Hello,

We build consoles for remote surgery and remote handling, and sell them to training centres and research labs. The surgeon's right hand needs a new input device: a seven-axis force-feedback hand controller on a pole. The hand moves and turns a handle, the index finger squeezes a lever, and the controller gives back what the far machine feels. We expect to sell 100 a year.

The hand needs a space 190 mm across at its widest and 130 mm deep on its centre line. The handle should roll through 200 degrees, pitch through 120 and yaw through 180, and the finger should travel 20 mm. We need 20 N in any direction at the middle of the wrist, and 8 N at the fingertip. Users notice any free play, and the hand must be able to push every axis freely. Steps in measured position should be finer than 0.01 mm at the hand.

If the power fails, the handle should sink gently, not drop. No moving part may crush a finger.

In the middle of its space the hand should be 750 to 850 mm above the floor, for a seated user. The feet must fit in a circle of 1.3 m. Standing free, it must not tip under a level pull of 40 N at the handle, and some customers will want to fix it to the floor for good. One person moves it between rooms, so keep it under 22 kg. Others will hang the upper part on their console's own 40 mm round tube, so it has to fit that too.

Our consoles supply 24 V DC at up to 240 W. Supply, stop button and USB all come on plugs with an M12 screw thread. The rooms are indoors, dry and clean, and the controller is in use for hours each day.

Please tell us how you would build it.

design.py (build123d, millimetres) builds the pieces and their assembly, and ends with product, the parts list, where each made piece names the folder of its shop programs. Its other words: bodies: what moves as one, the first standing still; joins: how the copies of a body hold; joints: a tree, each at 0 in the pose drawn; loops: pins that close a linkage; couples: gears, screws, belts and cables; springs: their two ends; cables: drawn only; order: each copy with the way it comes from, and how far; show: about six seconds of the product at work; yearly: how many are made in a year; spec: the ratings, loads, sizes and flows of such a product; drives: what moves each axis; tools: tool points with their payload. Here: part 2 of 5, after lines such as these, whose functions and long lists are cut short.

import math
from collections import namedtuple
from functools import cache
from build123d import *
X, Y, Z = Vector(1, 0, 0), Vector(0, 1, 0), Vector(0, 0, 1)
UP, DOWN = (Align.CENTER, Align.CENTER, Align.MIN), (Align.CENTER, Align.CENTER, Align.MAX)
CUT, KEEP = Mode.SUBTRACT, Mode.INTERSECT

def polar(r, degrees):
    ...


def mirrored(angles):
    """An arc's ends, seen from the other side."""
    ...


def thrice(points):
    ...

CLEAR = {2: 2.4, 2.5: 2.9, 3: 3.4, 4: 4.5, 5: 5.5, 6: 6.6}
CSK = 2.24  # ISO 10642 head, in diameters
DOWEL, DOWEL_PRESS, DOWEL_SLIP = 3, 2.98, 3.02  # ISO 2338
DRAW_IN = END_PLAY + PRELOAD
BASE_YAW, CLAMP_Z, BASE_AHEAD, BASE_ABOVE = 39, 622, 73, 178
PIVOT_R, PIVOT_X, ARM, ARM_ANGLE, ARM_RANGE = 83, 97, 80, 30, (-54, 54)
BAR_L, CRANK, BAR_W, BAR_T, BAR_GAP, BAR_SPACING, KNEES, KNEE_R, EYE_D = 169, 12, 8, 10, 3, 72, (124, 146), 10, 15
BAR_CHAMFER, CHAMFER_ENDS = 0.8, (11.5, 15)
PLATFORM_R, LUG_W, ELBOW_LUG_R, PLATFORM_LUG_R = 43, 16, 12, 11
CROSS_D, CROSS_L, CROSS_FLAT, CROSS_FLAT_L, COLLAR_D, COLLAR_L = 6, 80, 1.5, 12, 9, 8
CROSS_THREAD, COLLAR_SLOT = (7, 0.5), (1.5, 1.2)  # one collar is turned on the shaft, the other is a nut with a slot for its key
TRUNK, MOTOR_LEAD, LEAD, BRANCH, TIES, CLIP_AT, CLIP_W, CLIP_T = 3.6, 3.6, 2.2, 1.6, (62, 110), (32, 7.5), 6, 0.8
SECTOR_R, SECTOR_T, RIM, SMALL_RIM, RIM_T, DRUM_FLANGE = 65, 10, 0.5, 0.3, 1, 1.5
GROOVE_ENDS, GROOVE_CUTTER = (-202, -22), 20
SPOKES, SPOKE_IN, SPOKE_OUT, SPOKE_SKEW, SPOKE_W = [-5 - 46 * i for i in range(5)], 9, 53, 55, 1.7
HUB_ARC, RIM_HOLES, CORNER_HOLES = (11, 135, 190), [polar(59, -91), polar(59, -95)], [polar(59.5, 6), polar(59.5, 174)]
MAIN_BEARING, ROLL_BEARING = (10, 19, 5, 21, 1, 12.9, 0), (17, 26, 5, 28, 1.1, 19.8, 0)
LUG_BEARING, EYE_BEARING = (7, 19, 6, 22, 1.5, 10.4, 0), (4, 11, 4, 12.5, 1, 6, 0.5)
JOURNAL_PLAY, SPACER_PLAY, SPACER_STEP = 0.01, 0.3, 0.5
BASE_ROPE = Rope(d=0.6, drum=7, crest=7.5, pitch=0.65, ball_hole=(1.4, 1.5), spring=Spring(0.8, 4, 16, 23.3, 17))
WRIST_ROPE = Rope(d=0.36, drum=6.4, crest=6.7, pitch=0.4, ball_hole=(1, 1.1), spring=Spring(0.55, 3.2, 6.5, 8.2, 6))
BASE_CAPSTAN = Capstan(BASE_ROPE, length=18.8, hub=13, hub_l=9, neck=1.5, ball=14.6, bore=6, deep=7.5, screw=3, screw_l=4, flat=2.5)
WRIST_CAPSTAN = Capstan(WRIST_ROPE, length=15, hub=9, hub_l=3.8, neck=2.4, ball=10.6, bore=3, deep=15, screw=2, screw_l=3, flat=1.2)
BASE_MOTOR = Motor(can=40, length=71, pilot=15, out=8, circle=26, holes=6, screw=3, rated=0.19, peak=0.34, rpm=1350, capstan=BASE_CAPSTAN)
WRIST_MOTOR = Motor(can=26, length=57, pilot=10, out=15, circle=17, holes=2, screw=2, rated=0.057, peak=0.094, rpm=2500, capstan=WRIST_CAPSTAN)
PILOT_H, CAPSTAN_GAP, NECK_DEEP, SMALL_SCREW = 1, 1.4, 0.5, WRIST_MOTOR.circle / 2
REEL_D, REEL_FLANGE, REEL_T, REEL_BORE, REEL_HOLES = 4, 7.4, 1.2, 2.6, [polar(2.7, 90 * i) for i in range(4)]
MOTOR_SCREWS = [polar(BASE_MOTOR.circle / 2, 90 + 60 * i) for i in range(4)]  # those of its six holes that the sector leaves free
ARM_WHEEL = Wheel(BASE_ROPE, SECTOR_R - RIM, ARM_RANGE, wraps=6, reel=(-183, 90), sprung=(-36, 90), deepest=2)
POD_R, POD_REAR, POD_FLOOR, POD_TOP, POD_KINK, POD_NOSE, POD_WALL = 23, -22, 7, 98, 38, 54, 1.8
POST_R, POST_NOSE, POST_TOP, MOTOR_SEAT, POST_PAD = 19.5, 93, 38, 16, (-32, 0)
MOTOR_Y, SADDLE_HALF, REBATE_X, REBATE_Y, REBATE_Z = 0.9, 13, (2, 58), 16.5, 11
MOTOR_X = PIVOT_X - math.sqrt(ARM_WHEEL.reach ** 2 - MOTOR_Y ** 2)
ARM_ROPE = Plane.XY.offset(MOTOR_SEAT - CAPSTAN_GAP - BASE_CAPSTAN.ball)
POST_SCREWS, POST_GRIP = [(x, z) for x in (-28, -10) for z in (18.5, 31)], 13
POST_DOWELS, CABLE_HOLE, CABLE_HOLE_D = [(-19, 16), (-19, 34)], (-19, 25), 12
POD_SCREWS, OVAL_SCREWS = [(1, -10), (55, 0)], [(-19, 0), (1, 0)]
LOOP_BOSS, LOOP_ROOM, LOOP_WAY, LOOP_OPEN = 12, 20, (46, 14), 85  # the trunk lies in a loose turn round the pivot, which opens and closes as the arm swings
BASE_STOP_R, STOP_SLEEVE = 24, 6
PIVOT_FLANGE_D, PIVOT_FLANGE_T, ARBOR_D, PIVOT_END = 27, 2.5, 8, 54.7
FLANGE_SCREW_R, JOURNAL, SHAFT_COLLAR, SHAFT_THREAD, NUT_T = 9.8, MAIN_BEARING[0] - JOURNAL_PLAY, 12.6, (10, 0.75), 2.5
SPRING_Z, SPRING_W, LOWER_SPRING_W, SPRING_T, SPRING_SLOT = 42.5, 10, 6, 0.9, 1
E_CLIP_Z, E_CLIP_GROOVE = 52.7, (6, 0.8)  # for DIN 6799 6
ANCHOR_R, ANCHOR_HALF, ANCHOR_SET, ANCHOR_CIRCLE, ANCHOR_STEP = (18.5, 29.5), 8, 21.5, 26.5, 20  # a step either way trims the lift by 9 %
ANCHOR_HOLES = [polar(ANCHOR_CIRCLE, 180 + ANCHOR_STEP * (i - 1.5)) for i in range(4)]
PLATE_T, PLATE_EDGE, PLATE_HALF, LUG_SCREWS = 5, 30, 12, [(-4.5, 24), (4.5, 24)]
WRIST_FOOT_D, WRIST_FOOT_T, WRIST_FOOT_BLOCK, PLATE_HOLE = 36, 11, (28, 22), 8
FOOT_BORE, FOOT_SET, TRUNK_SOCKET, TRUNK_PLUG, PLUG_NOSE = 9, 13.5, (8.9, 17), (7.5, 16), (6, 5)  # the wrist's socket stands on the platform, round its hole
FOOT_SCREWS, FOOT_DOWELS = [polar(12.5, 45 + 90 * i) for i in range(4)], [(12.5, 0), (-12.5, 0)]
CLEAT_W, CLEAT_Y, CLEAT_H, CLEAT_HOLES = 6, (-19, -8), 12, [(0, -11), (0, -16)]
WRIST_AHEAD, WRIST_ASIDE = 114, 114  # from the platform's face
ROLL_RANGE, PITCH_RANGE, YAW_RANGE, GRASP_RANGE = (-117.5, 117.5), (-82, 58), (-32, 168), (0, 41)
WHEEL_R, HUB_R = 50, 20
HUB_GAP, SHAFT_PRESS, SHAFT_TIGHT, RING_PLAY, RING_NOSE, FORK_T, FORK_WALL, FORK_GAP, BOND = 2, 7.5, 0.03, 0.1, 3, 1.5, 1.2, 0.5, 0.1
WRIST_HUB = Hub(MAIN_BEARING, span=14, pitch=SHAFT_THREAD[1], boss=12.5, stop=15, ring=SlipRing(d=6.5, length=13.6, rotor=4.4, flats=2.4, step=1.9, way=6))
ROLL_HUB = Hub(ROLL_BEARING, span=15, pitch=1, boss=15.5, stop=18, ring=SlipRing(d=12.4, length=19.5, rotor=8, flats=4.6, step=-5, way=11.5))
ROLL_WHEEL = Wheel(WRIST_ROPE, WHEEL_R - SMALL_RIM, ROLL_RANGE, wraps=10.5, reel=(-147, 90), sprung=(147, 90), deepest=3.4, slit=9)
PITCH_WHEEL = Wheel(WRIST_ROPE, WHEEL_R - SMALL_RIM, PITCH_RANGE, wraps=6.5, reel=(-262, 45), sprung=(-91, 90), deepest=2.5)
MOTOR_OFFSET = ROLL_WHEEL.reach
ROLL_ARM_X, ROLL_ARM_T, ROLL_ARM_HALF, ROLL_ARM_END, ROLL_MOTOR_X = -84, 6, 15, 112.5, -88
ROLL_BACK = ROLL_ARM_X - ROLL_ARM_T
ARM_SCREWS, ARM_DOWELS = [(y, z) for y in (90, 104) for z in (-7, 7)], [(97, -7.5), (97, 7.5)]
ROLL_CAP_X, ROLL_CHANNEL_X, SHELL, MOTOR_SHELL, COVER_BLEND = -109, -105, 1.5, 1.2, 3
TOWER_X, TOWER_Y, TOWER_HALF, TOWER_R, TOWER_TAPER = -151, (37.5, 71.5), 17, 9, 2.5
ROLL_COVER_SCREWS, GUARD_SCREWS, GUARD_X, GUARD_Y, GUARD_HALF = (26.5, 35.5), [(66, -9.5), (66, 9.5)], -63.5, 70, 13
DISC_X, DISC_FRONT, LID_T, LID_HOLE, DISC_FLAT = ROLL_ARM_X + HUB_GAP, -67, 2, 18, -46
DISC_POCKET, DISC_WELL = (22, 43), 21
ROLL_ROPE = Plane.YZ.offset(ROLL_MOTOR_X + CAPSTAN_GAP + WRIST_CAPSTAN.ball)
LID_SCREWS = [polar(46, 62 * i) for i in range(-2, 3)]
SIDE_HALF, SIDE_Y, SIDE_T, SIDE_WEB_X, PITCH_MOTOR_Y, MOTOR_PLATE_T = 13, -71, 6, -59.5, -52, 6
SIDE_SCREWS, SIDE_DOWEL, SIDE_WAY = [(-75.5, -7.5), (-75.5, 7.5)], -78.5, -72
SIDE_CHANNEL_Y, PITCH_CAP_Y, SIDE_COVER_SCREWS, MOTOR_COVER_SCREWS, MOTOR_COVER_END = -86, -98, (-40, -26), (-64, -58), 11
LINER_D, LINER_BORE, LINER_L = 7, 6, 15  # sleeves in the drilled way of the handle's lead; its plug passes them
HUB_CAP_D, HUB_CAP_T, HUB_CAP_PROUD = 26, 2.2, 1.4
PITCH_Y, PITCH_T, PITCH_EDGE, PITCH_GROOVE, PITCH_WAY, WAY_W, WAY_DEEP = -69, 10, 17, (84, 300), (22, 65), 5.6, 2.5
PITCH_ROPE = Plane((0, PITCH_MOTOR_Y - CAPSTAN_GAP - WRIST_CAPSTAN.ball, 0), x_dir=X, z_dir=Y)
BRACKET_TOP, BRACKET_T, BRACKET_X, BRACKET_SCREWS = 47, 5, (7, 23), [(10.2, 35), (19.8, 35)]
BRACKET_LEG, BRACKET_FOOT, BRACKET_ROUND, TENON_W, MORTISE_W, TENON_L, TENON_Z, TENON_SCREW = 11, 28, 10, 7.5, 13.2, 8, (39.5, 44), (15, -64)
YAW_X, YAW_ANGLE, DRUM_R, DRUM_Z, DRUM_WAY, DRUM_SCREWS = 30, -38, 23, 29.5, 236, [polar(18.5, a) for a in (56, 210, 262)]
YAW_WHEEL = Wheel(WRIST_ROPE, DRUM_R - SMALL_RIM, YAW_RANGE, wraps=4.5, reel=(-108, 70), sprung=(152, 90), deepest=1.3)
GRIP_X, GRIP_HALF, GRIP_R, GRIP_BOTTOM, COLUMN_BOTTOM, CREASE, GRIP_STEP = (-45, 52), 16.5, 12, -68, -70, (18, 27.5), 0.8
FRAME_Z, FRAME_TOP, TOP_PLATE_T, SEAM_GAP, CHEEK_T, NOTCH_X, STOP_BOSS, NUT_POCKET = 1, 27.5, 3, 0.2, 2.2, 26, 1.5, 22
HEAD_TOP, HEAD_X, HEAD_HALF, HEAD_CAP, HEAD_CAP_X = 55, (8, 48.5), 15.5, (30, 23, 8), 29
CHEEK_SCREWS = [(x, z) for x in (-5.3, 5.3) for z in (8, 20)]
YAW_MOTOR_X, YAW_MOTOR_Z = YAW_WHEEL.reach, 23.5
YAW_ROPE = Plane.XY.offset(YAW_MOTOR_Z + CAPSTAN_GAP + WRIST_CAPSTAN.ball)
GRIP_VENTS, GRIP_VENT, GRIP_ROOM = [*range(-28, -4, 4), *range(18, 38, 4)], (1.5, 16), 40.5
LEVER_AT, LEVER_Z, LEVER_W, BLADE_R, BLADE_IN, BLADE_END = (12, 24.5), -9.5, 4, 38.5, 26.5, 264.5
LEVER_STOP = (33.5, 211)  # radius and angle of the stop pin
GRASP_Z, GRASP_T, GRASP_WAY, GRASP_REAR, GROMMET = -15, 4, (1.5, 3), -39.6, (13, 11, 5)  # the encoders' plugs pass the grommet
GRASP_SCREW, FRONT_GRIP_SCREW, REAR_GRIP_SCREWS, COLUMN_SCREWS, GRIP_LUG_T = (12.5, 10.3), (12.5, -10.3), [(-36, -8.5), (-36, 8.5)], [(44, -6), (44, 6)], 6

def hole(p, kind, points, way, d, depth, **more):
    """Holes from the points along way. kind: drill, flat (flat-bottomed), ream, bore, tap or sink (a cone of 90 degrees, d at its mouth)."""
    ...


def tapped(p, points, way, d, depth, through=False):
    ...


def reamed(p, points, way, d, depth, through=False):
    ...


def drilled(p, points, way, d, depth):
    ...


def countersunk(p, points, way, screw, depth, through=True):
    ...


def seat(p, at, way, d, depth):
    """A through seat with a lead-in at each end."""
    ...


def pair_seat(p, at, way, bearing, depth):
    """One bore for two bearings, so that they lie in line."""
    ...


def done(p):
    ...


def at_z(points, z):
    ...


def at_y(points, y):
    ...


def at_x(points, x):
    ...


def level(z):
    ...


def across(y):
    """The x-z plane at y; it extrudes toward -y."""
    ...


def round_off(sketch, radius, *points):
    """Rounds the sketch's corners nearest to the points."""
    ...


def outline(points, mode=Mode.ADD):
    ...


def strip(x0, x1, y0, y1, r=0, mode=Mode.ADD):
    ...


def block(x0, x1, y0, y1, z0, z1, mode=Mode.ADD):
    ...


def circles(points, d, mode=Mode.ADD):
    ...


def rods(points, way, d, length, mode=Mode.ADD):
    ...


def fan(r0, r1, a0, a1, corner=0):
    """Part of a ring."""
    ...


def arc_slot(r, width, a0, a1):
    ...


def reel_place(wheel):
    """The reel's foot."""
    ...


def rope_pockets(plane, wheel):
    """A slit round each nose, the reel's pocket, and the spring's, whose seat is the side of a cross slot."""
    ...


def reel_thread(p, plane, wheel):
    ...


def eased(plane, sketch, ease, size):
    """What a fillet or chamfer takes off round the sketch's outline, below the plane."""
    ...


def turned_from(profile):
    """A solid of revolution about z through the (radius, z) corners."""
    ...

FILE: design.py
@cache
def make_post():
    """Carries one arm's motor and pivot bearings."""
    high, motor = POST_TOP - POD_FLOOR, [(MOTOR_X + x, MOTOR_Y + y) for x, y in MOTOR_SCREWS]
    with BuildPart() as p:
        with BuildSketch(level(POD_FLOOR)) as s:
            SlotCenterPoint(((POD_REAR + POST_NOSE) / 2, 0), (POST_NOSE, 0), 2 * POST_R)
            outline([(POST_PAD[0], 0), (POST_PAD[1] + 5, 0), (POST_PAD[1] + 5, POST_R), (POST_PAD[1], POD_R), (POST_PAD[0], POD_R)])
            round_off(s, 4.5, (POST_PAD[0], 16), (POST_PAD[1] + 5, POST_R))
        extrude(amount=high)
        with BuildSketch(level(MOTOR_SEAT)):  # the motor's saddle
            circles([(MOTOR_X, MOTOR_Y)], BASE_MOTOR.can + 0.4)
            strip(MOTOR_X - SADDLE_HALF, MOTOR_X + SADDLE_HALF, -POD_R, POD_R)
        with BuildSketch(level(REBATE_Z)):  # the wrist's trunk passes under the motor
            strip(*REBATE_X, REBATE_Y, REBATE_Y + 15, 4.2)
        with BuildSketch(level(CABLE_HOLE[1] - CABLE_HOLE_D / 2)):
            with Locations((CABLE_HOLE[0], -1)):
                SlotOverall(24, 8, rotation=90)
        extrude(amount=high, mode=CUT)
        with BuildSketch(level(POD_FLOOR)) as s:  # and on to the room for its loose turn
            strip(LOOP_WAY[0], PIVOT_X, LOOP_WAY[1], 2 * POD_R, 4.2)
            circles([(PIVOT_X, 0)], 2 * LOOP_ROOM)
            strip(LOOP_OPEN, PIVOT_X + POD_R, -POD_R, POD_R)
            round_off(s, 3, (PIVOT_X - LOOP_WAY[1], LOOP_WAY[1]))
            circles([(PIVOT_X, 0)], 2 * LOOP_BOSS, CUT)
        extrude(amount=MOTOR_SEAT - POD_FLOOR, mode=CUT)
        pair_seat(p, (PIVOT_X, 0, POST_TOP), -Z, MAIN_BEARING, high)
        hole(p, "ream", [(MOTOR_X, MOTOR_Y, MOTOR_SEAT)], -Z, BASE_MOTOR.pilot, MOTOR_SEAT - POD_FLOOR, through=True)
        tapped(p, at_z(POD_SCREWS, POST_TOP), -Z, 3, 8)
        tapped(p, [(PIVOT_X + x, y, POST_TOP) for x, y in ANCHOR_HOLES], -Z, 3, 8)
        countersunk(p, at_z(motor, POD_FLOOR), Z, 3, MOTOR_SEAT - POD_FLOOR)
        tapped(p, at_z(OVAL_SCREWS, POD_FLOOR), Z, 3, 8)
        reamed(p, [(PIVOT_X - BASE_STOP_R, 0, POD_FLOOR)], Z, 3.98, 10)
        hole(p, "flat", at_y(POST_SCREWS, -POST_R), Y, 7.5, POST_R + POD_R - POST_GRIP)
        drilled(p, at_y(POST_SCREWS, POD_R), -Y, CLEAR[4], POST_GRIP)
        reamed(p, at_y(POST_DOWELS, POD_R), -Y, DOWEL_PRESS, 6)
        hole(p, "flat", at_y([CABLE_HOLE], POD_R), -Y, CABLE_HOLE_D, 18)
    return done(p)


# ---------------------------------------------------------------- delta
def stop_groove(r, pin, at, sweep, play=0.3):
    """The arc in which a fixed pin at that angle runs while the wheel turns through its range; the pin lands one degree beyond."""
    more = 1 - math.degrees(play / r)
    return arc_slot(r, pin + 2 * play, at - sweep[1] - more, at - sweep[0] + more)


@cache
def make_sector():
    half, floor = SECTOR_T / 2, SECTOR_R - RIM
    with BuildPart() as p:
        with BuildSketch() as s:
            Circle(SECTOR_R)
            strip(-SECTOR_R, SECTOR_R, ELBOW_LUG_R, SECTOR_R, mode=CUT)
            strip(0, ARM, -ELBOW_LUG_R, ELBOW_LUG_R)
            round_off(s, 4.5, (SECTOR_R, -ELBOW_LUG_R))
        extrude(amount=half, both=True)
        rods([(ARM, 0, -LUG_W / 2)], Z, 2 * ELBOW_LUG_R, LUG_W)
        extrude(arc_slot(floor + GROOVE_CUTTER / 2, GROOVE_CUTTER, *GROOVE_ENDS), half - RIM_T, both=True, mode=CUT)
        with BuildSketch(level(-half), level(half - 0.5)):
            for a in SPOKES:
                ends = Vector(polar(SPOKE_IN, a + SPOKE_SKEW)), Vector(polar(SPOKE_OUT, a))
                SlotCenterPoint((ends[0] + ends[1]) / 2, ends[1], SPOKE_W)
        extrude(amount=0.5, mode=CUT)
        extrude(level(-half) * arc_slot(HUB_ARC[0], SPOKE_W, *HUB_ARC[1:]), 0.5, mode=CUT)
        # Under the pod's nose: the flange's seat and the stop's arc
        rods([(0, 0, half)], -Z, PIVOT_FLANGE_D + 0.04, PIVOT_FLANGE_T, CUT)
        extrude(level(half) * stop_groove(BASE_STOP_R, STOP_SLEEVE, -90 - ARM_ANGLE, ARM_RANGE), -4.5, mode=CUT)
        add(rope_pockets(ARM_ROPE, ARM_WHEEL), mode=CUT)
        pair_seat(p, (ARM, 0, LUG_W / 2), -Z, LUG_BEARING, LUG_W)
        tapped(p, at_z([polar(FLANGE_SCREW_R, 60 + 120 * i) for i in range(3)], half - PIVOT_FLANGE_T), -Z, 2.5, 4.4)
        reel_thread(p, ARM_ROPE, ARM_WHEEL)
        tapped(p, [(*CLIP_AT, half)], -Z, 2.5, 5.5)  # for the trunk's clip
        hole(p, "drill", at_z(RIM_HOLES, -half), Z, 2.5, 1.5)
        tapped(p, at_z(CORNER_HOLES, -half), Z, 2, 6.6)
        hole(p, "sink", at_z(CORNER_HOLES, -half), Z, CSK * 2, CSK - 1)
    return done(p)


PIVOT_NUT_Z, PIVOT_THREAD_END = POST_TOP + MAIN_BEARING[4] - DRAW_IN, SPRING_Z - 0.2
PIVOT_PROFILE = [(0, SECTOR_T / 2 - PIVOT_FLANGE_T), (PIVOT_FLANGE_D / 2, SECTOR_T / 2 - PIVOT_FLANGE_T), (PIVOT_FLANGE_D / 2, SECTOR_T / 2), (SHAFT_COLLAR / 2, SECTOR_T / 2),
                 (SHAFT_COLLAR / 2, SECTOR_T / 2 + 1), (JOURNAL / 2, SECTOR_T / 2 + 1), (JOURNAL / 2, PIVOT_THREAD_END - 0.5), (JOURNAL / 2 - 0.5, PIVOT_THREAD_END), (ARBOR_D / 2, PIVOT_THREAD_END),
                 (ARBOR_D / 2, PIVOT_END - 0.3), (ARBOR_D / 2 - 0.3, PIVOT_END), (0, PIVOT_END)]
ANCHOR_TOP, ANCHOR_SET_Z = SPRING_Z + SPRING_W, SPRING_Z + LOWER_SPRING_W / 2


@cache
def make_pivot_shaft():
    """The balance spring's inner end goes right through the slit arbor, under an E-clip."""
    with BuildPart() as p:
        add(turned_from(PIVOT_PROFILE))
        with BuildSketch(level(E_CLIP_Z)):
            Circle(ARBOR_D)
            Circle(E_CLIP_GROOVE[0] / 2, mode=CUT)
        extrude(amount=E_CLIP_GROOVE[1], mode=CUT)
        block(-ARBOR_D, ARBOR_D, -SPRING_SLOT / 2, SPRING_SLOT / 2, SPRING_Z, PIVOT_END, CUT)
        countersunk(p, at_z([polar(FLANGE_SCREW_R, 120 * i) for i in range(3)], SECTOR_T / 2), -Z, 2.5, PIVOT_FLANGE_T)
    return done(p)


@cache
def make_spring_anchor():
    """Origin on the pivot. A set screw clamps the spring's outer end in its slit; it is then led round to wind the spring, and screwed to the post."""
    with BuildPart() as p:
        with BuildSketch(level(POST_TOP)):
            strip(-ANCHOR_R[1], -ANCHOR_R[0], -ANCHOR_HALF, ANCHOR_HALF, 1)
        extrude(amount=ANCHOR_TOP - POST_TOP)
        block(-ANCHOR_R[1], -ANCHOR_R[0], -SPRING_T / 2, SPRING_SLOT - SPRING_T / 2, SPRING_Z, ANCHOR_TOP, CUT)
        drilled(p, at_z(ANCHOR_HOLES[1:3], ANCHOR_TOP), -Z, CLEAR[3], ANCHOR_TOP - POST_TOP)
        tapped(p, [(-ANCHOR_SET, ANCHOR_HALF, ANCHOR_SET_Z)], -Y, 3, ANCHOR_HALF + 2)
    return done(p)


def sleeve_profile(d, bore, length, edge=0.3):
    inside = [(bore / 2, length - 0.2), (bore / 2, 0.2), (bore / 2 + 0.2, 0)] if bore else [(0, 0)]
    return [*inside, (d / 2 - edge, 0), (d / 2, edge), (d / 2, length - edge), (d / 2 - edge, length), (bore / 2 + 0.2 if bore else 0, length)]


def capstan_profile(c):
    """The outside, from the free end: the drum, a neck that clears the wheel's flange, and the hub."""
    crest, neck = c.rope.crest / 2, c.rope.crest / 2 - NECK_DEEP
    return [(crest - 0.2, c.length), (crest, c.length - 0.2), (crest, c.hub_l + c.neck), (neck, c.hub_l + c.neck), (neck, c.hub_l), (c.hub / 2, c.hub_l), (c.hub / 2, 0)]


COLLAR_PROFILE = sleeve_profile(COLLAR_D, CROSS_THREAD[0], COLLAR_L, 0.1)
REEL_PROFILE = [(REEL_BORE / 2, 0), (REEL_D / 2, 0), (REEL_D / 2, REEL_T), (REEL_FLANGE / 2, REEL_T), (REEL_FLANGE / 2, 2 * REEL_T), (REEL_BORE / 2, 2 * REEL_T)]
# Between the inner rings of a pair: bearing, and the span of its seat
SPACERS = {"Pivot spacer": (MAIN_BEARING, POST_TOP - POD_FLOOR), "Hub spacer": WRIST_HUB[:2], "Roll spacer": ROLL_HUB[:2], "Lug spacer": (LUG_BEARING, LUG_W), "Eye spacer": (EYE_BEARING, BAR_T)}
CROSS_SHOULDER, CROSS_JOURNAL = LUG_W / 2 + LUG_BEARING[4], LUG_BEARING[0] - JOURNAL_PLAY
CROSS_THREAD_END = CROSS_SHOULDER + COLLAR_L - COLLAR_SLOT[1]
CROSS_PROFILE = [(0, CROSS_L / 2), (CROSS_D / 2 - 0.5, CROSS_L / 2), (CROSS_D / 2, CROSS_L / 2 - 0.5), (CROSS_D / 2, CROSS_THREAD_END + 0.5), (CROSS_JOURNAL / 2, CROSS_THREAD_END),
                 (CROSS_JOURNAL / 2, -CROSS_SHOULDER), (COLLAR_D / 2, -CROSS_SHOULDER), (COLLAR_D / 2, -CROSS_SHOULDER - COLLAR_L), (CROSS_D / 2, -CROSS_SHOULDER - COLLAR_L),
                 (CROSS_D / 2, 0.5 - CROSS_L / 2), (CROSS_D / 2 - 0.5, -CROSS_L / 2), (0, -CROSS_L / 2)]


def spacer_profile(name):
    """Its ends touch the inner rings only; its body nearly fills the seat, so that the shaft finds its bore. It is of the housings' metal."""
    (bore, d, width, _, lip, inner, more), span = SPACERS[name]
    half = [(bore / 2 + 0.05, 0.2), (bore / 2 + 0.25, 0), (inner / 2, 0), (inner / 2, SPACER_STEP), (d / 2 - SPACER_PLAY, SPACER_STEP)]
    return [*half, *[(r, span - DRAW_IN - 2 * (width - lip + more) - z) for r, z in half[::-1]]]


def capstan_for(c):
    """The drum's groove is cut as a fine thread, and listed with the threads; the hole in its middle takes the rope's ball."""
    bore = c.bore + 0.02
    with BuildPart() as p:
        add(turned_from([(0, c.length), *capstan_profile(c), (0, 0)]))
        Cylinder(bore / 2, c.deep, align=UP, mode=CUT)
        tapped(p, [(c.hub / 2, 0, c.hub_l / 2)], -X, c.screw, (c.hub - c.bore) / 2 + 0.5, through=True)
        hole(p, "drill", [(c.rope.crest / 2, 0, c.ball)], -X, *c.rope.ball_hole)
    return done(p)


@cache
def make_base_capstan():
    return capstan_for(BASE_CAPSTAN)


@cache
def make_wrist_capstan():
    return capstan_for(WRIST_CAPSTAN)


@cache
def make_rope_reel():
    """The rope's crimped end sits in one hole; pliers in two others wind it to its tension, and the screw through the middle locks it."""
    with BuildPart() as p:
        add(turned_from(REEL_PROFILE))
        drilled(p, at_z(REEL_HOLES, 2 * REEL_T), -Z, 1, REEL_T)
    return done(p)


def rope_spring(spring):
    with BuildPart() as p:
        Cylinder(spring.outer / 2, spring.fitted_length, align=UP)
        Cylinder(spring.outer / 2 - spring.wire, spring.fitted_length, align=UP, mode=CUT)
    return done(p)


@cache
def make_arm_rope_spring():
    return rope_spring(BASE_ROPE.spring)


@cache
def make_wrist_rope_spring():
    return rope_spring(WRIST_ROPE.spring)


@cache
def make_collar():
    with BuildPart() as p:
        add(turned_from(COLLAR_PROFILE))
        block(-COLLAR_D, COLLAR_D, -COLLAR_SLOT[0] / 2, COLLAR_SLOT[0] / 2, COLLAR_L - COLLAR_SLOT[1], COLLAR_L, CUT)
    return done(p)


def spacer(name):
    with BuildPart() as p:
        add(turned_from(spacer_profile(name)))
    return done(p)


@cache
def make_pivot_spacer():
    return spacer("Pivot spacer")


@cache
def make_hub_spacer():
    return spacer("Hub spacer")


@cache
def make_roll_spacer():
    return spacer("Roll spacer")


@cache
def make_lug_spacer():
    return spacer("Lug spacer")


@cache
def make_eye_spacer():
    return spacer("Eye spacer")


@cache
def make_cross_shaft():
    with BuildPart() as p:
        add(turned_from(CROSS_PROFILE))
        with Locations(*[(0, CROSS_FLAT + 1, z * (CROSS_L - CROSS_FLAT_L) / 2) for z in (-1, 1)]):
            Box(CROSS_D, 2, CROSS_FLAT_L, mode=CUT)
        tapped(p, [(0, CROSS_FLAT, z * BAR_SPACING / 2) for z in (-1, 1)], -Y, 3, CROSS_FLAT + CROSS_D / 2, through=True)
    return done(p)


BAR_OUTSIDE = [(-EYE_D, BAR_GAP), (KNEES[0] + 1.3, BAR_GAP), (KNEES[1] + 1.3, BAR_GAP + CRANK), (BAR_L + EYE_D, BAR_GAP + CRANK)]
BAR_INSIDE = [(x - 2.6, y + BAR_T) for x, y in BAR_OUTSIDE]


def bar_side(flare=0):
    """The crank. With a flare it is the line of the chamfers, which run off before the eyes."""
    sides = []
    for ((_, near), *knees, (_, far)), out in ((BAR_OUTSIDE, -flare), (BAR_INSIDE, flare)):
        ends = [(-EYE_D, out), *([(CHAMFER_ENDS[0], out), (CHAMFER_ENDS[1], 0)] if flare else [])]
        sides.append([*[(x, near + y) for x, y in ends], *knees, *[(BAR_L - x, far + y) for x, y in ends[::-1]]])
    with BuildSketch() as s:
        outline(sides[0] + sides[1][::-1])
        round_off(s, KNEE_R, *BAR_OUTSIDE[1:3], *BAR_INSIDE[1:3])
    return s.sketch


@cache
def make_bar():
    """x from the elbow's cross shaft toward the platform's, y along the pins."""
    with BuildPart() as p:
        with BuildSketch(Plane.XZ) as s:
            circles([(0, 0), (BAR_L, 0)], EYE_D)
            strip(0, BAR_L, -BAR_W / 2, BAR_W / 2)
            round_off(s, 6.5, *[(x, z * BAR_W / 2) for x in (7, BAR_L - 7) for z in (-1, 1)])
        extrude(amount=-30)
        extrude(bar_side(), EYE_D, both=True, mode=KEEP)
        edges = eased(level(BAR_W / 2), bar_side(1.5 * BAR_CHAMFER), chamfer, BAR_CHAMFER)
        add([edges, edges.mirror(Plane.XY)], mode=CUT)
        pair_seat(p, (0, BAR_GAP + BAR_T, 0), -Y, EYE_BEARING, BAR_T)
        pair_seat(p, (BAR_L, BAR_GAP + CRANK + BAR_T, 0), -Y, EYE_BEARING, BAR_T)
    return done(p)


@cache
def make_platform_lug():
    """Origin on its cross shaft, y away from the platform's middle."""
    r, edge = PLATFORM_LUG_R, PLATE_EDGE - PLATFORM_R
    with BuildPart() as p:
        with BuildSketch(Plane.YZ) as s:
            Circle(r)
            outline([(0, r), (edge, r), (edge, r - PLATE_T), (edge - 11, r - PLATE_T), (edge - 11, -1), (0, -1)])
            round_off(s, 6.5, (-r, -1))
        extrude(amount=LUG_W / 2, both=True)
        pair_seat(p, (LUG_W / 2, 0, 0), -X, LUG_BEARING, LUG_W)
        tapped(p, [(x, y - PLATFORM_R, r - PLATE_T) for x, y in LUG_SCREWS], -Z, 3, 7.5, through=True)
    return done(p)


@cache
def make_platform():
    with BuildPart() as p:
        with BuildSketch():
            outline(thrice([(PLATE_HALF, PLATE_EDGE), (-PLATE_HALF, PLATE_EDGE)]))
        extrude(amount=PLATE_T)
        block(-CLEAT_W / 2, CLEAT_W / 2, *CLEAT_Y, -CLEAT_H, 0)  # a cleat beside the plug's hole
        hole(p, "drill", at_z(CLEAT_HOLES, -CLEAT_H), Z, 2.5, 6)
        countersunk(p, at_z(thrice(LUG_SCREWS), PLATE_T), -Z, 3, PLATE_T)
        drilled(p, [(0, 0, PLATE_T)], -Z, PLATE_HOLE, PLATE_T)
        reamed(p, at_z(FOOT_DOWELS, PLATE_T), -Z, DOWEL_SLIP, PLATE_T, through=True)
        countersunk(p, at_z(FOOT_SCREWS, 0), Z, 3, PLATE_T)
    return done(p)


# ---------------------------------------------------------------- wrist
ROLL_WAY, SIDE_WAY_IN_FOOT = Z.rotate(Axis.Y, BASE_YAW), X.rotate(Axis.Y, BASE_YAW)
FOOT_FACE = Plane(ROLL_WAY * (WRIST_AHEAD + ROLL_BACK) - SIDE_WAY_IN_FOOT * WRIST_ASIDE, x_dir=SIDE_WAY_IN_FOOT, z_dir=ROLL_WAY)


@cache
def make_wrist_foot():
    """Stands on the platform and turns the wrist square to the user."""
    on_face = lambda points: [FOOT_FACE.from_local_coords((y, z, 0)) for y, z in points]
    with BuildPart() as p:
        Cylinder(WRIST_FOOT_D / 2, WRIST_FOOT_T, align=UP)
        Box(*WRIST_FOOT_BLOCK, 50, align=UP)
        split(bisect_by=FOOT_FACE, keep=Keep.BOTTOM)
        with BuildSketch(FOOT_FACE):  # the leads' way toward the roll motor
            SlotCenterPoint((80, 0), (95, 0), 7.4)
        extrude(amount=-6.5, mode=CUT)
        drilled(p, [(0, 0, 0)], Z, FOOT_BORE, 35)
        tapped(p, [(0, -WRIST_FOOT_BLOCK[1] / 2, FOOT_SET)], Y, 3, (WRIST_FOOT_BLOCK[1] - FOOT_BORE) / 2 + 0.5, through=True)  # a set screw holds the socket
        tapped(p, at_z(FOOT_SCREWS, 0), Z, 3, 6)
        reamed(p, at_z(FOOT_DOWELS, 0), Z, DOWEL_PRESS, 6)
        tapped(p, on_face(ARM_SCREWS), -ROLL_WAY, 3, 7)
        reamed(p, on_face(ARM_DOWELS), -ROLL_WAY, DOWEL_PRESS, 6)
    return done(p)


def shaft_profile(hub):
    """The outside, from the end that is pressed into the wheel up to the nut's end."""
    d, _, _, _, lip, inner, _ = hub.bearing
    press, collar, journal = (d + SHAFT_TIGHT) / 2, inner / 2 - 0.15, (d - JOURNAL_PLAY) / 2
    return [(press - 0.3, -SHAFT_PRESS), (press, 0.8 - SHAFT_PRESS), (press, 0), (collar, 0), (collar, HUB_GAP - lip), (journal, HUB_GAP - lip), (journal, hub.end - 0.5), (journal - 0.5, hub.end)]


def shaft_for(hub):
    ring, bore = hub.ring, (hub.ring.d + RING_PLAY) / 2
    with BuildPart() as p:
        add(turned_from([*shaft_profile(hub), (bore + 0.3, hub.end), (bore, hub.end - 0.3), (bore, ring.step), (ring.way / 2, ring.step), (ring.way / 2, 0.5 - SHAFT_PRESS), (ring.way / 2 + 0.5, -SHAFT_PRESS)]))
    return done(p)


@cache
def make_wrist_shaft():
    return shaft_for(WRIST_HUB)


@cache
def make_roll_shaft():
    return shaft_for(ROLL_HUB)


def fork_for(hub, skirt):
    """A cup over the nut, with two prongs that reach into the shaft and take the slip ring's rotor between them. The slot is open, so the lead slips in from the side."""
    floor, tip, prong, slot = hub.end + FORK_GAP, hub.ring.step + hub.ring.length + FORK_GAP, hub.ring.d / 2 - 0.35, hub.ring.flats / 2 + 0.1
    with BuildPart() as p:
        add(turned_from([(0, tip), (prong, tip), (prong, floor), (skirt[0][0], floor), *skirt, (skirt[-1][0], floor + FORK_T), (0, floor + FORK_T)]))
        block(-prong - 0.5, HUB_R, -slot, slot, 0, floor + FORK_T, CUT)
    return done(p)


def over_boss(hub):
    """A skirt that stands on the boss and is centred round it."""
    inside = hub.bearing[3] / 2 + FORK_GAP
    return [(inside, hub.rim), (hub.boss + BOND, hub.rim), (hub.boss + BOND, hub.rim - 3), (hub.boss + BOND + FORK_WALL, hub.rim - 3)]


@cache
def make_roll_fork():
    return fork_for(ROLL_HUB, over_boss(ROLL_HUB))


@cache
def make_pitch_fork():
    return fork_for(WRIST_HUB, over_boss(WRIST_HUB))


@cache
def make_yaw_fork():
    """It is centred in the frame's pocket, and stands on the bearing's flange."""
    r, flange = NUT_POCKET / 2 - BOND, WRIST_HUB.rim + MAIN_BEARING[4]
    return fork_for(WRIST_HUB, [(r - FORK_WALL, flange), (r, flange)])


@cache
def make_roll_arm():
    motor = [(MOTOR_OFFSET, z * SMALL_SCREW) for z in (-1, 1)]
    with BuildPart() as p:
        with BuildSketch(Plane.YZ.offset(ROLL_BACK)) as s:
            Circle(HUB_R)
            strip(0, ROLL_ARM_END, -ROLL_ARM_HALF, ROLL_ARM_HALF)
            strip(*TOWER_Y, -TOWER_HALF, TOWER_HALF, TOWER_R)
            round_off(s, 6.5, *[(y, z * ROLL_ARM_HALF) for y in (13, TOWER_Y[0] + 3, TOWER_Y[1] - 3, ROLL_ARM_END) for z in (-1, 1)])
        extrude(amount=ROLL_ARM_T)
        rods([(ROLL_ARM_X, 0, 0)], -X, 2 * ROLL_HUB.boss, ROLL_HUB.span)
        block(ROLL_BACK - 6, ROLL_BACK, ROLL_COVER_SCREWS[0] - 3.5, ROLL_COVER_SCREWS[1] + 3.5, SHELL - ROLL_ARM_HALF, -7)  # the rib that the cover is screwed to
        rods([(ROLL_MOTOR_X, MOTOR_OFFSET, 0)], -X, WRIST_MOTOR.can + 0.4, 5, CUT)
        pair_seat(p, (ROLL_ARM_X - ROLL_HUB.span, 0, 0), X, ROLL_BEARING, ROLL_HUB.span)
        hole(p, "ream", [(ROLL_MOTOR_X, MOTOR_OFFSET, 0)], X, WRIST_MOTOR.pilot, ROLL_ARM_X - ROLL_MOTOR_X, through=True)
        reamed(p, at_x(ARM_DOWELS, ROLL_BACK), X, DOWEL_SLIP, 4.2)
        drilled(p, at_x(GUARD_SCREWS, ROLL_BACK), X, 2.4, ROLL_ARM_T)
        reamed(p, [(ROLL_ARM_X, ROLL_HUB.stop, 0)], -X, DOWEL_PRESS, ROLL_ARM_T, through=True)
        countersunk(p, at_x(motor, ROLL_ARM_X), -X, 2, ROLL_ARM_X - ROLL_MOTOR_X)
        countersunk(p, at_x(ARM_SCREWS, ROLL_ARM_X), -X, 3, ROLL_ARM_T)
        tapped(p, [(ROLL_BACK - 3, y, SHELL - ROLL_ARM_HALF) for y in ROLL_COVER_SCREWS], Z, 2.5, 6.5, through=True)
    return done(p)


def hub_shell(at, way, length, inset):
    """The round cover of a bearing hub, or the room in it."""
    with BuildPart() as p:
        with Locations(Plane(Vector(at), z_dir=way)):
            Cone(HUB_R + 0.5 - inset, HUB_R - 1 - inset, length - 1.4 * inset, align=UP)
        fillet(p.faces().sort_by(Axis((0, 0, 0), way))[-1].edges(), 4.5 - inset)
    return p.part

def blend_in(p, part, radius, plane):
    """Adds the part, and blends the seams that stand clear of the plane."""
    add(part)
    if radius:
        fillet([e for e in p.edges(Select.NEW) if abs(plane.to_local_coords(e.center()).Z) > 0.1], radius)


@cache
def roll_shell(inset):
    half, wall, blend = ROLL_ARM_HALF - inset, min(inset, MOTOR_SHELL), 0 if inset else COVER_BLEND
    with BuildPart() as tower:
        for x, taper in ((ROLL_BACK, 0), (TOWER_X + wall, TOWER_TAPER)):
            with BuildSketch(Plane.YZ.offset(x)):
                strip(TOWER_Y[0] + wall + taper / 2, TOWER_Y[1] - wall - taper / 2, wall + taper - TOWER_HALF, TOWER_HALF - wall - taper, TOWER_R - wall)
        loft(ruled=True)
        fillet(tower.faces().sort_by(Axis.X)[0].edges(), 4.5 - wall)
    with BuildPart() as p:
        block(ROLL_CHANNEL_X + inset, ROLL_BACK, 0, MOTOR_OFFSET, -half, half)
        fillet(p.faces().sort_by(Axis.X)[0].edges().filter_by(Axis.Y), 4.5 - inset)
        blend_in(p, tower.part, blend, Plane.YZ.offset(ROLL_BACK))
        blend_in(p, hub_shell((ROLL_BACK, 0, 0), -X, ROLL_BACK - ROLL_CAP_X, inset), blend, Plane.YZ.offset(ROLL_BACK))
    return p.part


@cache
def make_roll_cover():
    with BuildPart() as p:
        add(roll_shell(0))
        block(ROLL_BACK - 10, ROLL_BACK, TOWER_Y[1] - 8, TOWER_Y[1] + 4.5, -6, 12)  # a hood over the leads from the foot
        add(roll_shell(SHELL), mode=CUT)
        block(ROLL_BACK - 8.8, ROLL_BACK, TOWER_Y[1] - 12, TOWER_Y[1] + 6, -4.8, 10.8, CUT)
        rods([(ROLL_CAP_X, 0, 0)], X, HUB_CAP_D + 0.4, HUB_CAP_T - HUB_CAP_PROUD, CUT)
        rods([(ROLL_CAP_X, 0, 0)], X, HUB_CAP_D - 3, 3, CUT)  # room for the leads' bend under the cap
        rods([(ROLL_BACK - 3, y, -ROLL_ARM_HALF) for y in ROLL_COVER_SCREWS], Z, CLEAR[2.5], 2, CUT)
    return done(p)


@cache
def make_capstan_guard():
    with BuildPart() as p:
        with BuildSketch(Plane.YZ.offset(ROLL_ARM_X)):
            strip(WHEEL_R - 5, GUARD_Y, -GUARD_HALF, GUARD_HALF, 6)
        extrude(amount=GUARD_X - ROLL_ARM_X)
        fillet(p.faces().sort_by(Axis.X)[-1].edges(), 4)
        with BuildSketch(Plane.YZ.offset(ROLL_ARM_X)):
            strip(WHEEL_R - 3, MOTOR_OFFSET + 7.5, 2 - GUARD_HALF, GUARD_HALF - 2, 4)
            strip(MOTOR_OFFSET, GUARD_Y - 2, -5, 5)
        extrude(amount=GUARD_X - ROLL_ARM_X - 2.5, mode=CUT)
        rods([(ROLL_ARM_X, 0, 0)], X, 2 * WHEEL_R + 2.4, DISC_FRONT + 1.5 - ROLL_ARM_X, CUT)
        rods(at_x(GUARD_SCREWS, ROLL_ARM_X), X, 1.7, 9, CUT)
    return done(p)


@cache
def make_hub_cap():
    with BuildPart() as p:
        Cylinder(HUB_CAP_D / 2, HUB_CAP_T, align=UP)
        fillet(p.faces().sort_by(Axis.Z)[-1].edges(), 1)
    return done(p)


@cache
def make_roll_disc():
    """Hollowed from the front and closed by the lid, which is also the rim's front flange."""
    floor, front = ROLL_WHEEL.floor, DISC_FRONT - LID_T
    with BuildPart() as p:
        rods([(DISC_X, 0, 0)], X, 2 * floor, front - DISC_X)
        rods([(DISC_X, 0, 0)], X, 2 * WHEEL_R, DRUM_FLANGE)
        block(DISC_X, front, -WHEEL_R, DISC_FLAT, -WHEEL_R, WHEEL_R, CUT)
        extrude(Plane.YZ.offset(DISC_X + 2) * fan(*DISC_POCKET, -132, 132, 6.5), 20, mode=CUT)
        add(rope_pockets(ROLL_ROPE, ROLL_WHEEL), mode=CUT)
        with BuildSketch(Plane.YZ.offset(DISC_X + SHAFT_PRESS)):
            SlotCenterPoint((-WHEEL_R / 2, 0), (0, 0), WAY_W)
            Circle(DISC_WELL / 2)
        extrude(amount=10, mode=CUT)
        extrude(Plane.YZ.offset(DISC_X) * stop_groove(ROLL_HUB.stop, DOWEL, 0, ROLL_RANGE), 3, mode=CUT)
        seat(p, (DISC_X + SHAFT_PRESS, 0, 0), -X, ROLL_BEARING[0], SHAFT_PRESS)
        tapped(p, at_x(LID_SCREWS, front), -X, 2, 5)
        reel_thread(p, ROLL_ROPE, ROLL_WHEEL)
        tapped(p, at_y(SIDE_SCREWS, DISC_FLAT), Y, 4, 9.5)
        reamed(p, [(SIDE_DOWEL, DISC_FLAT, 0)], Y, DOWEL_PRESS, 6)
    return done(p)


@cache
def make_disc_lid():
    with BuildPart() as p:
        with BuildSketch():
            Circle(WHEEL_R)
            strip(-WHEEL_R, DISC_FLAT, -WHEEL_R, WHEEL_R, mode=CUT)
            Circle(LID_HOLE / 2, mode=CUT)
            circles([tuple(reel_place(ROLL_WHEEL).position)[:2]], REEL_FLANGE, CUT)  # to tension the rope through
        extrude(amount=LID_T)
        countersunk(p, at_z(LID_SCREWS, LID_T), -Z, 2, LID_T)
    return done(p)


SIDE_OUT, MOTOR_PLATE_Y = SIDE_Y - SIDE_T, PITCH_MOTOR_Y - MOTOR_PLATE_T
PITCH_MOTOR_SCREWS = [(-MOTOR_OFFSET, z * SMALL_SCREW) for z in (-1, 1)]


@cache
def make_side_arm():
    with BuildPart() as p:
        with BuildSketch() as s:  # a fork round the pitch sector's rim
            outline([(DISC_X, SIDE_OUT), (-30, SIDE_OUT), (-30, SIDE_Y), (SIDE_WEB_X, SIDE_Y), (SIDE_WEB_X, MOTOR_PLATE_Y), (DISC_FRONT + 10, MOTOR_PLATE_Y), (DISC_FRONT + 10, PITCH_MOTOR_Y),
                     (DISC_FRONT, PITCH_MOTOR_Y), (DISC_FRONT, DISC_FLAT), (DISC_X, DISC_FLAT)])
            strip(SIDE_WEB_X, -MOTOR_OFFSET, MOTOR_PLATE_Y, PITCH_MOTOR_Y)
            round_off(s, 4.2, (SIDE_WEB_X, SIDE_Y), (SIDE_WEB_X, MOTOR_PLATE_Y))
        extrude(amount=SIDE_HALF, both=True)
        rods([(-MOTOR_OFFSET, PITCH_MOTOR_Y, 0)], -Y, 2 * SIDE_HALF, MOTOR_PLATE_T)
        with BuildSketch(across(SIDE_Y)) as s:
            Circle(HUB_R + 0.5)
            strip(-32, 0, -SIDE_HALF, SIDE_HALF)
            round_off(s, 6.5, (-16, SIDE_HALF), (-16, -SIDE_HALF))
        extrude(amount=SIDE_T)
        rods([(0, SIDE_Y, 0)], -Y, 2 * WRIST_HUB.boss, WRIST_HUB.span)
        block(-44, -22, SIDE_OUT - 5.6, SIDE_OUT, SHELL - SIDE_HALF, -5.5)  # the rib that the cover is screwed to
        pair_seat(p, (0, SIDE_Y - WRIST_HUB.span, 0), Y, MAIN_BEARING, WRIST_HUB.span)
        hole(p, "flat", at_y(SIDE_SCREWS, SIDE_OUT), Y, 7.5, 19)
        hole(p, "flat", at_y(PITCH_MOTOR_SCREWS, SIDE_OUT), Y, 4.2, MOTOR_PLATE_Y + 2.2 - SIDE_OUT)
        drilled(p, [(SIDE_WAY, SIDE_OUT, 0)], Y, LINER_D, DISC_FLAT - SIDE_OUT)
        hole(p, "ream", [(-MOTOR_OFFSET, PITCH_MOTOR_Y, 0)], -Y, WRIST_MOTOR.pilot, MOTOR_PLATE_T + 3, through=True)
        drilled(p, at_y(PITCH_MOTOR_SCREWS, PITCH_MOTOR_Y), -Y, CLEAR[2], MOTOR_PLATE_T - 2.2)
        drilled(p, at_y(SIDE_SCREWS, DISC_FLAT), -Y, CLEAR[4], 12)
        reamed(p, [(SIDE_DOWEL, DISC_FLAT, 0)], -Y, DOWEL_SLIP, 4.5)
        reamed(p, [(-WRIST_HUB.stop, SIDE_Y, 0)], -Y, DOWEL_PRESS, SIDE_T, through=True)
        tapped(p, [(x, SIDE_OUT - 2.8, SHELL - SIDE_HALF) for x in SIDE_COVER_SCREWS], Z, 2.5, 6, through=True)
        tapped(p, [(x, PITCH_MOTOR_Y - 3, -SIDE_HALF) for x in MOTOR_COVER_SCREWS], Z, 2.5, 5.5)
    return done(p)


@cache
def side_shell(inset):
    with BuildPart() as p:
        block(DISC_X + 2 + inset, 0, SIDE_CHANNEL_Y + inset, SIDE_OUT, inset - SIDE_HALF, SIDE_HALF - inset)
        fillet([e for e in p.edges() if e.center().Y < SIDE_OUT - 1 and e.center().X < -1], 3 - inset)
        blend_in(p, hub_shell((0, SIDE_OUT, 0), -Y, SIDE_OUT - PITCH_CAP_Y, inset), 0 if inset else COVER_BLEND, across(SIDE_OUT))
    return p.part


@cache
def make_side_cover():
    with BuildPart() as p:
        add(side_shell(0))
        add(side_shell(SHELL), mode=CUT)
        rods([(0, PITCH_CAP_Y, 0)], Y, HUB_CAP_D + 0.4, HUB_CAP_T - HUB_CAP_PROUD, CUT)
        rods([(x, SIDE_OUT - 2.8, -SIDE_HALF) for x in SIDE_COVER_SCREWS], Z, CLEAR[2.5], 2, CUT)
    return done(p)


MOTOR_COVER_R = SIDE_HALF + SHELL


@cache
def motor_shell(inset):
    with BuildPart() as p:
        with BuildSketch(across(MOTOR_COVER_END - inset)):
            SlotCenterPoint((DISC_X, 0), (-MOTOR_OFFSET, 0), 2 * (MOTOR_COVER_R - inset))
        extrude(amount=MOTOR_COVER_END - inset - MOTOR_PLATE_Y)
        fillet(p.faces().sort_by(Axis.Y)[-1].edges(), 7 - inset)
    return p.part


@cache
def make_motor_cover():
    """Its round nose hugs the motor, so that the grip and the bracket swing past."""
    with BuildPart() as p:
        add(motor_shell(0))
        add(motor_shell(MOTOR_SHELL), mode=CUT)
        block(DISC_FRONT, -MOTOR_OFFSET, MOTOR_PLATE_Y, PITCH_MOTOR_Y, -MOTOR_COVER_R, -SIDE_HALF)  # a pad under the screws
        split(bisect_by=Plane.YZ.offset(DISC_FRONT + 0.1))
        rods([(x, PITCH_MOTOR_Y - 3, -SIDE_HALF) for x in MOTOR_COVER_SCREWS], -Z, CLEAR[2.5], 2, CUT)
    return done(p)


PITCH_IN, BRACKET_UNDER, BRACKET_MIDDLE = PITCH_Y + PITCH_T, BRACKET_TOP - BRACKET_T, sum(BRACKET_X) / 2


@cache
def make_pitch_sector():
    floor, (x0, x1) = PITCH_WHEEL.floor, BRACKET_X
    with BuildPart() as p:
        with BuildSketch(across(PITCH_IN)) as s:
            Circle(WHEEL_R)
            outline([(3.2, 52), (6.2, 42.5), (9.2, BRACKET_TOP), (30, BRACKET_TOP), (30, 52)], CUT)
            strip(PITCH_EDGE, WHEEL_R, -WHEEL_R, WHEEL_R, mode=CUT)
            outline([(10, 18), (PITCH_EDGE, 18), (x1 + 1.5, 27), (x1 + 1.5, BRACKET_TOP - 3), (x1 - 1.5, BRACKET_TOP), (10, BRACKET_TOP)])
            round_off(s, 1.7, (6.2, 42.5))
            round_off(s, 4, (4, WHEEL_R))
            round_off(s, 6.5, (PITCH_EDGE, 18))
        extrude(amount=PITCH_T)
        extrude(across(PITCH_Y + PITCH_T / 2) * arc_slot(floor + GROOVE_CUTTER / 2, GROOVE_CUTTER, *PITCH_GROOVE), PITCH_T / 2 - RIM_T, both=True, mode=CUT)
        for a0, a1 in ((100, 184), (191, 282)):  # lightened on the side toward the handle
            extrude(across(PITCH_IN) * fan(HUB_R, 37.5, a0, a1, 4.5), 8, mode=CUT)
        add(rope_pockets(PITCH_ROPE, PITCH_WHEEL), mode=CUT)
        with BuildSketch(across(PITCH_IN)):  # the leads lie flush where the finger lever passes
            SlotCenterPoint(polar(PITCH_WAY[0] / 2, PITCH_WAY[1]), (0, 0), WAY_W)
        extrude(amount=WAY_DEEP, mode=CUT)
        with BuildSketch(across(PITCH_IN)):  # the mortise for the bracket
            strip(BRACKET_MIDDLE - MORTISE_W / 2, BRACKET_MIDDLE + MORTISE_W / 2, TENON_Z[0] - 0.05, TENON_Z[1] + 0.05, 1.75)
        extrude(amount=TENON_L + 0.3, mode=CUT)
        extrude(across(PITCH_Y) * stop_groove(WRIST_HUB.stop, DOWEL, 180, mirrored(PITCH_RANGE)), -3, mode=CUT)
        seat(p, (0, PITCH_IN, 0), -Y, 10, PITCH_T)
        reel_thread(p, PITCH_ROPE, PITCH_WHEEL)
        countersunk(p, at_y(BRACKET_SCREWS, PITCH_Y), Y, 4, PITCH_T)
        countersunk(p, at_z([TENON_SCREW], BRACKET_TOP), -Z, 3, 9, through=False)
    return done(p)


WAY_KNEE = BRACKET_MIDDLE - YAW_X, (BRACKET_MIDDLE - YAW_X) * math.tan(math.radians(DRUM_WAY))


@cache
def make_handle_bracket():
    """The arm over the handle, with a rounded leg on the pitch sector. Origin on the yaw axis."""
    x0, x1, middle = (x - YAW_X for x in (*BRACKET_X, BRACKET_MIDDLE))
    with BuildPart() as p:
        with BuildSketch(level(BRACKET_UNDER)) as s:
            Circle(-x0)
            strip(x0, x1, PITCH_IN, 0)
            round_off(s, 8, (x1, x0))
        extrude(amount=BRACKET_T)
        with BuildSketch(Plane.YZ.offset(x0)) as s:
            strip(PITCH_IN, PITCH_IN + BRACKET_LEG, BRACKET_FOOT, BRACKET_UNDER)
            round_off(s, BRACKET_ROUND, (PITCH_IN + BRACKET_LEG, BRACKET_FOOT))
        extrude(amount=x1 - x0)
        block(middle - TENON_W / 2, middle + TENON_W / 2, PITCH_IN - TENON_L, PITCH_IN, *TENON_Z)
        with BuildSketch(level(BRACKET_UNDER)):  # the leads' way
            for end in ((0, 0), (middle, PITCH_IN + BRACKET_LEG + WAY_W / 2 + 1)):
                SlotCenterPoint((Vector(WAY_KNEE) + Vector(end)) / 2, end, WAY_W)
        extrude(amount=WAY_DEEP, mode=CUT)
        countersunk(p, at_z(DRUM_SCREWS, BRACKET_TOP), -Z, 3, BRACKET_T)
        tapped(p, [(middle, TENON_SCREW[1], TENON_Z[1])], -Z, 3, TENON_Z[1] - TENON_Z[0], through=True)
        tapped(p, [(x - YAW_X, PITCH_IN, z) for x, z in BRACKET_SCREWS], Y, 4, BRACKET_LEG, through=True)
    return done(p)


@cache
def make_yaw_drum():
    """The fixed wheel that the yaw rope runs on. Its pockets open upward, so the rope is tensioned in the handle before the bracket goes on."""
    with BuildPart() as p:
        rods([(0, 0, DRUM_Z)], Z, 2 * YAW_WHEEL.floor, BRACKET_UNDER - DRUM_Z)
        rods([(0, 0, DRUM_Z)], Z, 2 * DRUM_R, DRUM_FLANGE)
        add(rope_pockets(YAW_ROPE, YAW_WHEEL), mode=CUT)
        extrude(level(DRUM_Z) * stop_groove(WRIST_HUB.stop, DOWEL, YAW_ANGLE, mirrored(YAW_RANGE)), 3, mode=CUT)
        seat(p, (0, 0, BRACKET_UNDER), -Z, 10, BRACKET_UNDER - DRUM_Z)
        reel_thread(p, YAW_ROPE, YAW_WHEEL)
        tapped(p, at_z(DRUM_SCREWS, BRACKET_UNDER), -Z, 3, 6)
    return done(p)


# ---------------------------------------------------------------- handle
def grip_outline(inset=0):
    with BuildSketch() as s:
        strip(GRIP_X[0] + inset, GRIP_X[1] - inset, inset - GRIP_HALF, GRIP_HALF - inset, GRIP_R - inset)
    return s.sketch


def frame_outline(short):
    """Inside the head and its rear cover, which lie against its sides and stand off its ends."""
    with BuildSketch() as s:
        strip(GRIP_X[0] + CHEEK_T + short, GRIP_X[1] - CHEEK_T - short, CHEEK_T - GRIP_HALF, GRIP_HALF - CHEEK_T, GRIP_R - CHEEK_T)
    return s.sketch


def cheeks(side):
    """The front (1) or rear (-1) half of the shell round the frame, under its top plate."""
    with BuildPart() as p:
        with BuildSketch(level(FRAME_Z)):
            add(grip_outline())
            strip(*sorted((side * SEAM_GAP / 2, -side * 60)), -20, 20, mode=CUT)
        extrude(amount=FRAME_TOP - TOP_PLATE_T - SEAM_GAP - FRAME_Z)
    return p.part


def cheek_holes(p, half):
    for side in (-1, 1):
        countersunk(p, at_y([(x, z) for x, z in CHEEK_SCREWS if x * half > 0], side * GRIP_HALF), Y * -side, 3, CHEEK_T)


GRIP_LEGS = [GRASP_SCREW, FRONT_GRIP_SCREW, *REAR_GRIP_SCREWS]
LEVER_STOP_AT = tuple(a + b for a, b in zip(LEVER_AT, polar(*LEVER_STOP)))


@cache
def make_handle_frame():
    plate, hub = FRAME_TOP - TOP_PLATE_T, FRAME_TOP - WRIST_HUB.span
    with BuildPart() as p:
        extrude(level(FRAME_Z) * frame_outline(0.6), FRAME_TOP - FRAME_Z)
        with BuildSketch(level(plate)):
            add(grip_outline())
            strip(NOTCH_X - 0.2, 60, -20, 20, mode=CUT)
        extrude(amount=TOP_PLATE_T)
        rods([(WRIST_HUB.stop, 0, FRAME_TOP)], Z, 7, STOP_BOSS)  # round the stop pin
        # Pockets from below for the nut, the yaw motor and the grasp capstan
        rods([(0, 0, FRAME_Z)], Z, NUT_POCKET, hub - FRAME_Z, CUT)
        rods([(YAW_MOTOR_X, 0, FRAME_Z)], Z, WRIST_MOTOR.can + 0.4, YAW_MOTOR_Z - FRAME_Z, CUT)
        with BuildSketch(level(FRAME_Z)):
            strip(-31, -13.5, -12.5, 12.5, 6.5)
        extrude(amount=plate - FRAME_Z, mode=CUT)
        pair_seat(p, (0, 0, hub), Z, MAIN_BEARING, WRIST_HUB.span)
        hole(p, "ream", [(YAW_MOTOR_X, 0, YAW_MOTOR_Z)], Z, WRIST_MOTOR.pilot, FRAME_TOP - YAW_MOTOR_Z, through=True)
        tapped(p, at_z([*GRIP_LEGS, *COLUMN_SCREWS], FRAME_Z), Z, 3, 10)
        reamed(p, [(WRIST_HUB.stop, 0, FRAME_TOP + STOP_BOSS)], -Z, DOWEL_PRESS, 6.5)
        countersunk(p, [(YAW_MOTOR_X, y * SMALL_SCREW, FRAME_TOP) for y in (-1, 1)], -Z, 2, FRAME_TOP - YAW_MOTOR_Z)
        for side in (-1, 1):
            tapped(p, at_y(CHEEK_SCREWS, side * (GRIP_HALF - CHEEK_T)), Y * -side, 3, 8, through=True)
    return done(p)


@cache
def make_handle_head():
    plate, roof = FRAME_TOP - TOP_PLATE_T - SEAM_GAP, BRACKET_TOP + 0.8
    with BuildPart() as p:
        for z, x1, half in ((plate, GRIP_X[1], GRIP_HALF), (HEAD_TOP, HEAD_X[1], HEAD_HALF)):
            with BuildSketch(level(z)):
                strip(HEAD_X[0], x1, -half, half, GRIP_R)
        loft(ruled=True)
        fillet(p.faces().sort_by(Axis.Z)[-1].edges(), 3)
        block(-20, NOTCH_X, -20, 20, plate, roof, CUT)
        add(cheeks(1))
        extrude(level(FRAME_Z) * frame_outline(0.3), FRAME_TOP + 0.3 - FRAME_Z, mode=CUT)
        with BuildSketch(level(FRAME_TOP)):  # room for the yaw capstan
            strip(0, HEAD_X[1] - 2, 2 - HEAD_HALF, HEAD_HALF - 2, 10)
        extrude(amount=roof - FRAME_TOP, mode=CUT)
        with BuildSketch(level(HEAD_TOP)):
            with Locations((HEAD_CAP_X, 0)):
                RectangleRounded(HEAD_CAP[0] + 0.4, HEAD_CAP[1] + 0.4, HEAD_CAP[2] + 0.2)
        extrude(amount=HUB_CAP_PROUD - HUB_CAP_T, mode=CUT)
        on_stops = Rot(0, PITCH_RANGE[0] - 1, 0) * Pos(YAW_X, 0, 0) * Rot(0, 0, YAW_ANGLE + YAW_RANGE[1] + 1)
        add(on_stops.inverse() * motor_shell(-0.5), mode=CUT)  # a dimple on the far side clears the pitch motor's cover
        cheek_holes(p, 1)
    return done(p)


@cache
def make_head_cover():
    """The head's rear half; the seam between them runs on down the grip."""
    with BuildPart() as p:
        add(cheeks(-1))
        extrude(level(FRAME_Z) * frame_outline(0.3), FRAME_TOP, mode=CUT)
        cheek_holes(p, -1)
    return done(p)


@cache
def make_head_cap():
    with BuildPart() as p:
        with BuildSketch():
            RectangleRounded(*HEAD_CAP)
        extrude(amount=HUB_CAP_T)
        fillet(p.faces().sort_by(Axis.Z)[-1].edges(), 1)
    return done(p)


@cache
def grip_shell():
    """Both halves of the white grip: a slim body, and the fuller column in front of a slanted crease."""
    top = FRAME_Z - 0.2
    with BuildPart() as column:
        extrude(level(COLUMN_BOTTOM) * grip_outline(), top - COLUMN_BOTTOM)
        fillet(column.faces().sort_by(Axis.Z)[0].edges(), 2.5)
        with BuildSketch(Plane.XZ):
            outline([(CREASE[0], FRAME_Z), (CREASE[1], COLUMN_BOTTOM - 1), (60, COLUMN_BOTTOM - 1), (60, FRAME_Z)])
        extrude(amount=20, both=True, mode=KEEP)
    with BuildPart() as room:
        extrude(level(GRIP_BOTTOM + SHELL) * grip_outline(GRIP_STEP + 2.5), 80)
        fillet(room.faces().sort_by(Axis.Z)[0].edges(), 1)
        extrude(level(COLUMN_BOTTOM) * fan(GRIP_ROOM, 60, 135, 225), 90, mode=CUT)  # a thicker wall behind the hollow
        extrude(level(GRASP_Z) * grip_outline(GRIP_STEP + 1.6), 20)
    with BuildPart() as p:
        extrude(level(GRIP_BOTTOM) * grip_outline(GRIP_STEP), top - GRIP_BOTTOM)
        fillet(p.faces().sort_by(Axis.Z)[0].edges(), 2.5)
        add(column.part)
        add(room.part, mode=CUT)
        with Locations(*[(x, 0, COLUMN_BOTTOM) for x in GRIP_VENTS]):  # air passes both motors and leaves by the lever's slots
            Box(*GRIP_VENT, 5, align=UP, mode=CUT)
    return p.part


def grip_lug(at, toward):
    """A lug under the grasp bracket, for a screw that is driven through a hole in the grip's floor."""
    with BuildPart() as p:
        with BuildSketch(level(GRASP_Z)):
            SlotCenterPoint(Vector(at) + Vector(toward) * 4, at, 8)
            add(grip_outline(GRIP_STEP + 0.5), mode=KEEP)
            circles([at], CLEAR[3], CUT)
        extrude(amount=-GRIP_LUG_T)
    return p.part


@cache
def make_front_grip():
    with BuildPart() as p:
        add(grip_shell())
        block(-60, SEAM_GAP / 2, -20, 20, -80, 10, CUT)
        add(grip_lug(FRONT_GRIP_SCREW, (0, -1)))
        with BuildSketch(level(FRAME_Z)):  # a shelf across the column takes the palm's force to the frame
            add(grip_outline(GRIP_STEP))
            strip(-60, YAW_MOTOR_X + 10, -20, 20, mode=CUT)
            circles([(YAW_MOTOR_X, 0)], WRIST_MOTOR.can + 1, CUT)
            circles(COLUMN_SCREWS, CLEAR[3], CUT)
        extrude(amount=-GRIP_LUG_T)
        rods(at_z([FRONT_GRIP_SCREW, *COLUMN_SCREWS], COLUMN_BOTTOM), Z, 6, GRASP_Z - GRIP_LUG_T - COLUMN_BOTTOM, CUT)
        block(LEVER_AT[0] - 9, LEVER_AT[0] + 6, 10, 20, GRASP_Z - 0.3, 10, CUT)
    return done(p)


@cache
def make_rear_grip():
    with BuildPart() as p:
        add(grip_shell())
        block(-SEAM_GAP / 2, 60, -20, 20, -80, 10, CUT)
        for at in REAR_GRIP_SCREWS:
            add(grip_lug(at, (-0.7, math.copysign(0.7, at[1]))))
        rods(at_z(REAR_GRIP_SCREWS, COLUMN_BOTTOM), Z, 6, 6, CUT)
        block(-29.5, -10, 10, 20, LEVER_Z - 1, 10, CUT)
        behind, below = polar(MOTOR_OFFSET, PITCH_RANGE[1] + 1)
        with Locations((0, 0, -below)):  # a hollow that clears the pitch motor's cover at the stop, at any yaw
            Torus(YAW_X + behind, MOTOR_COVER_R + 1, mode=CUT)
    return done(p)
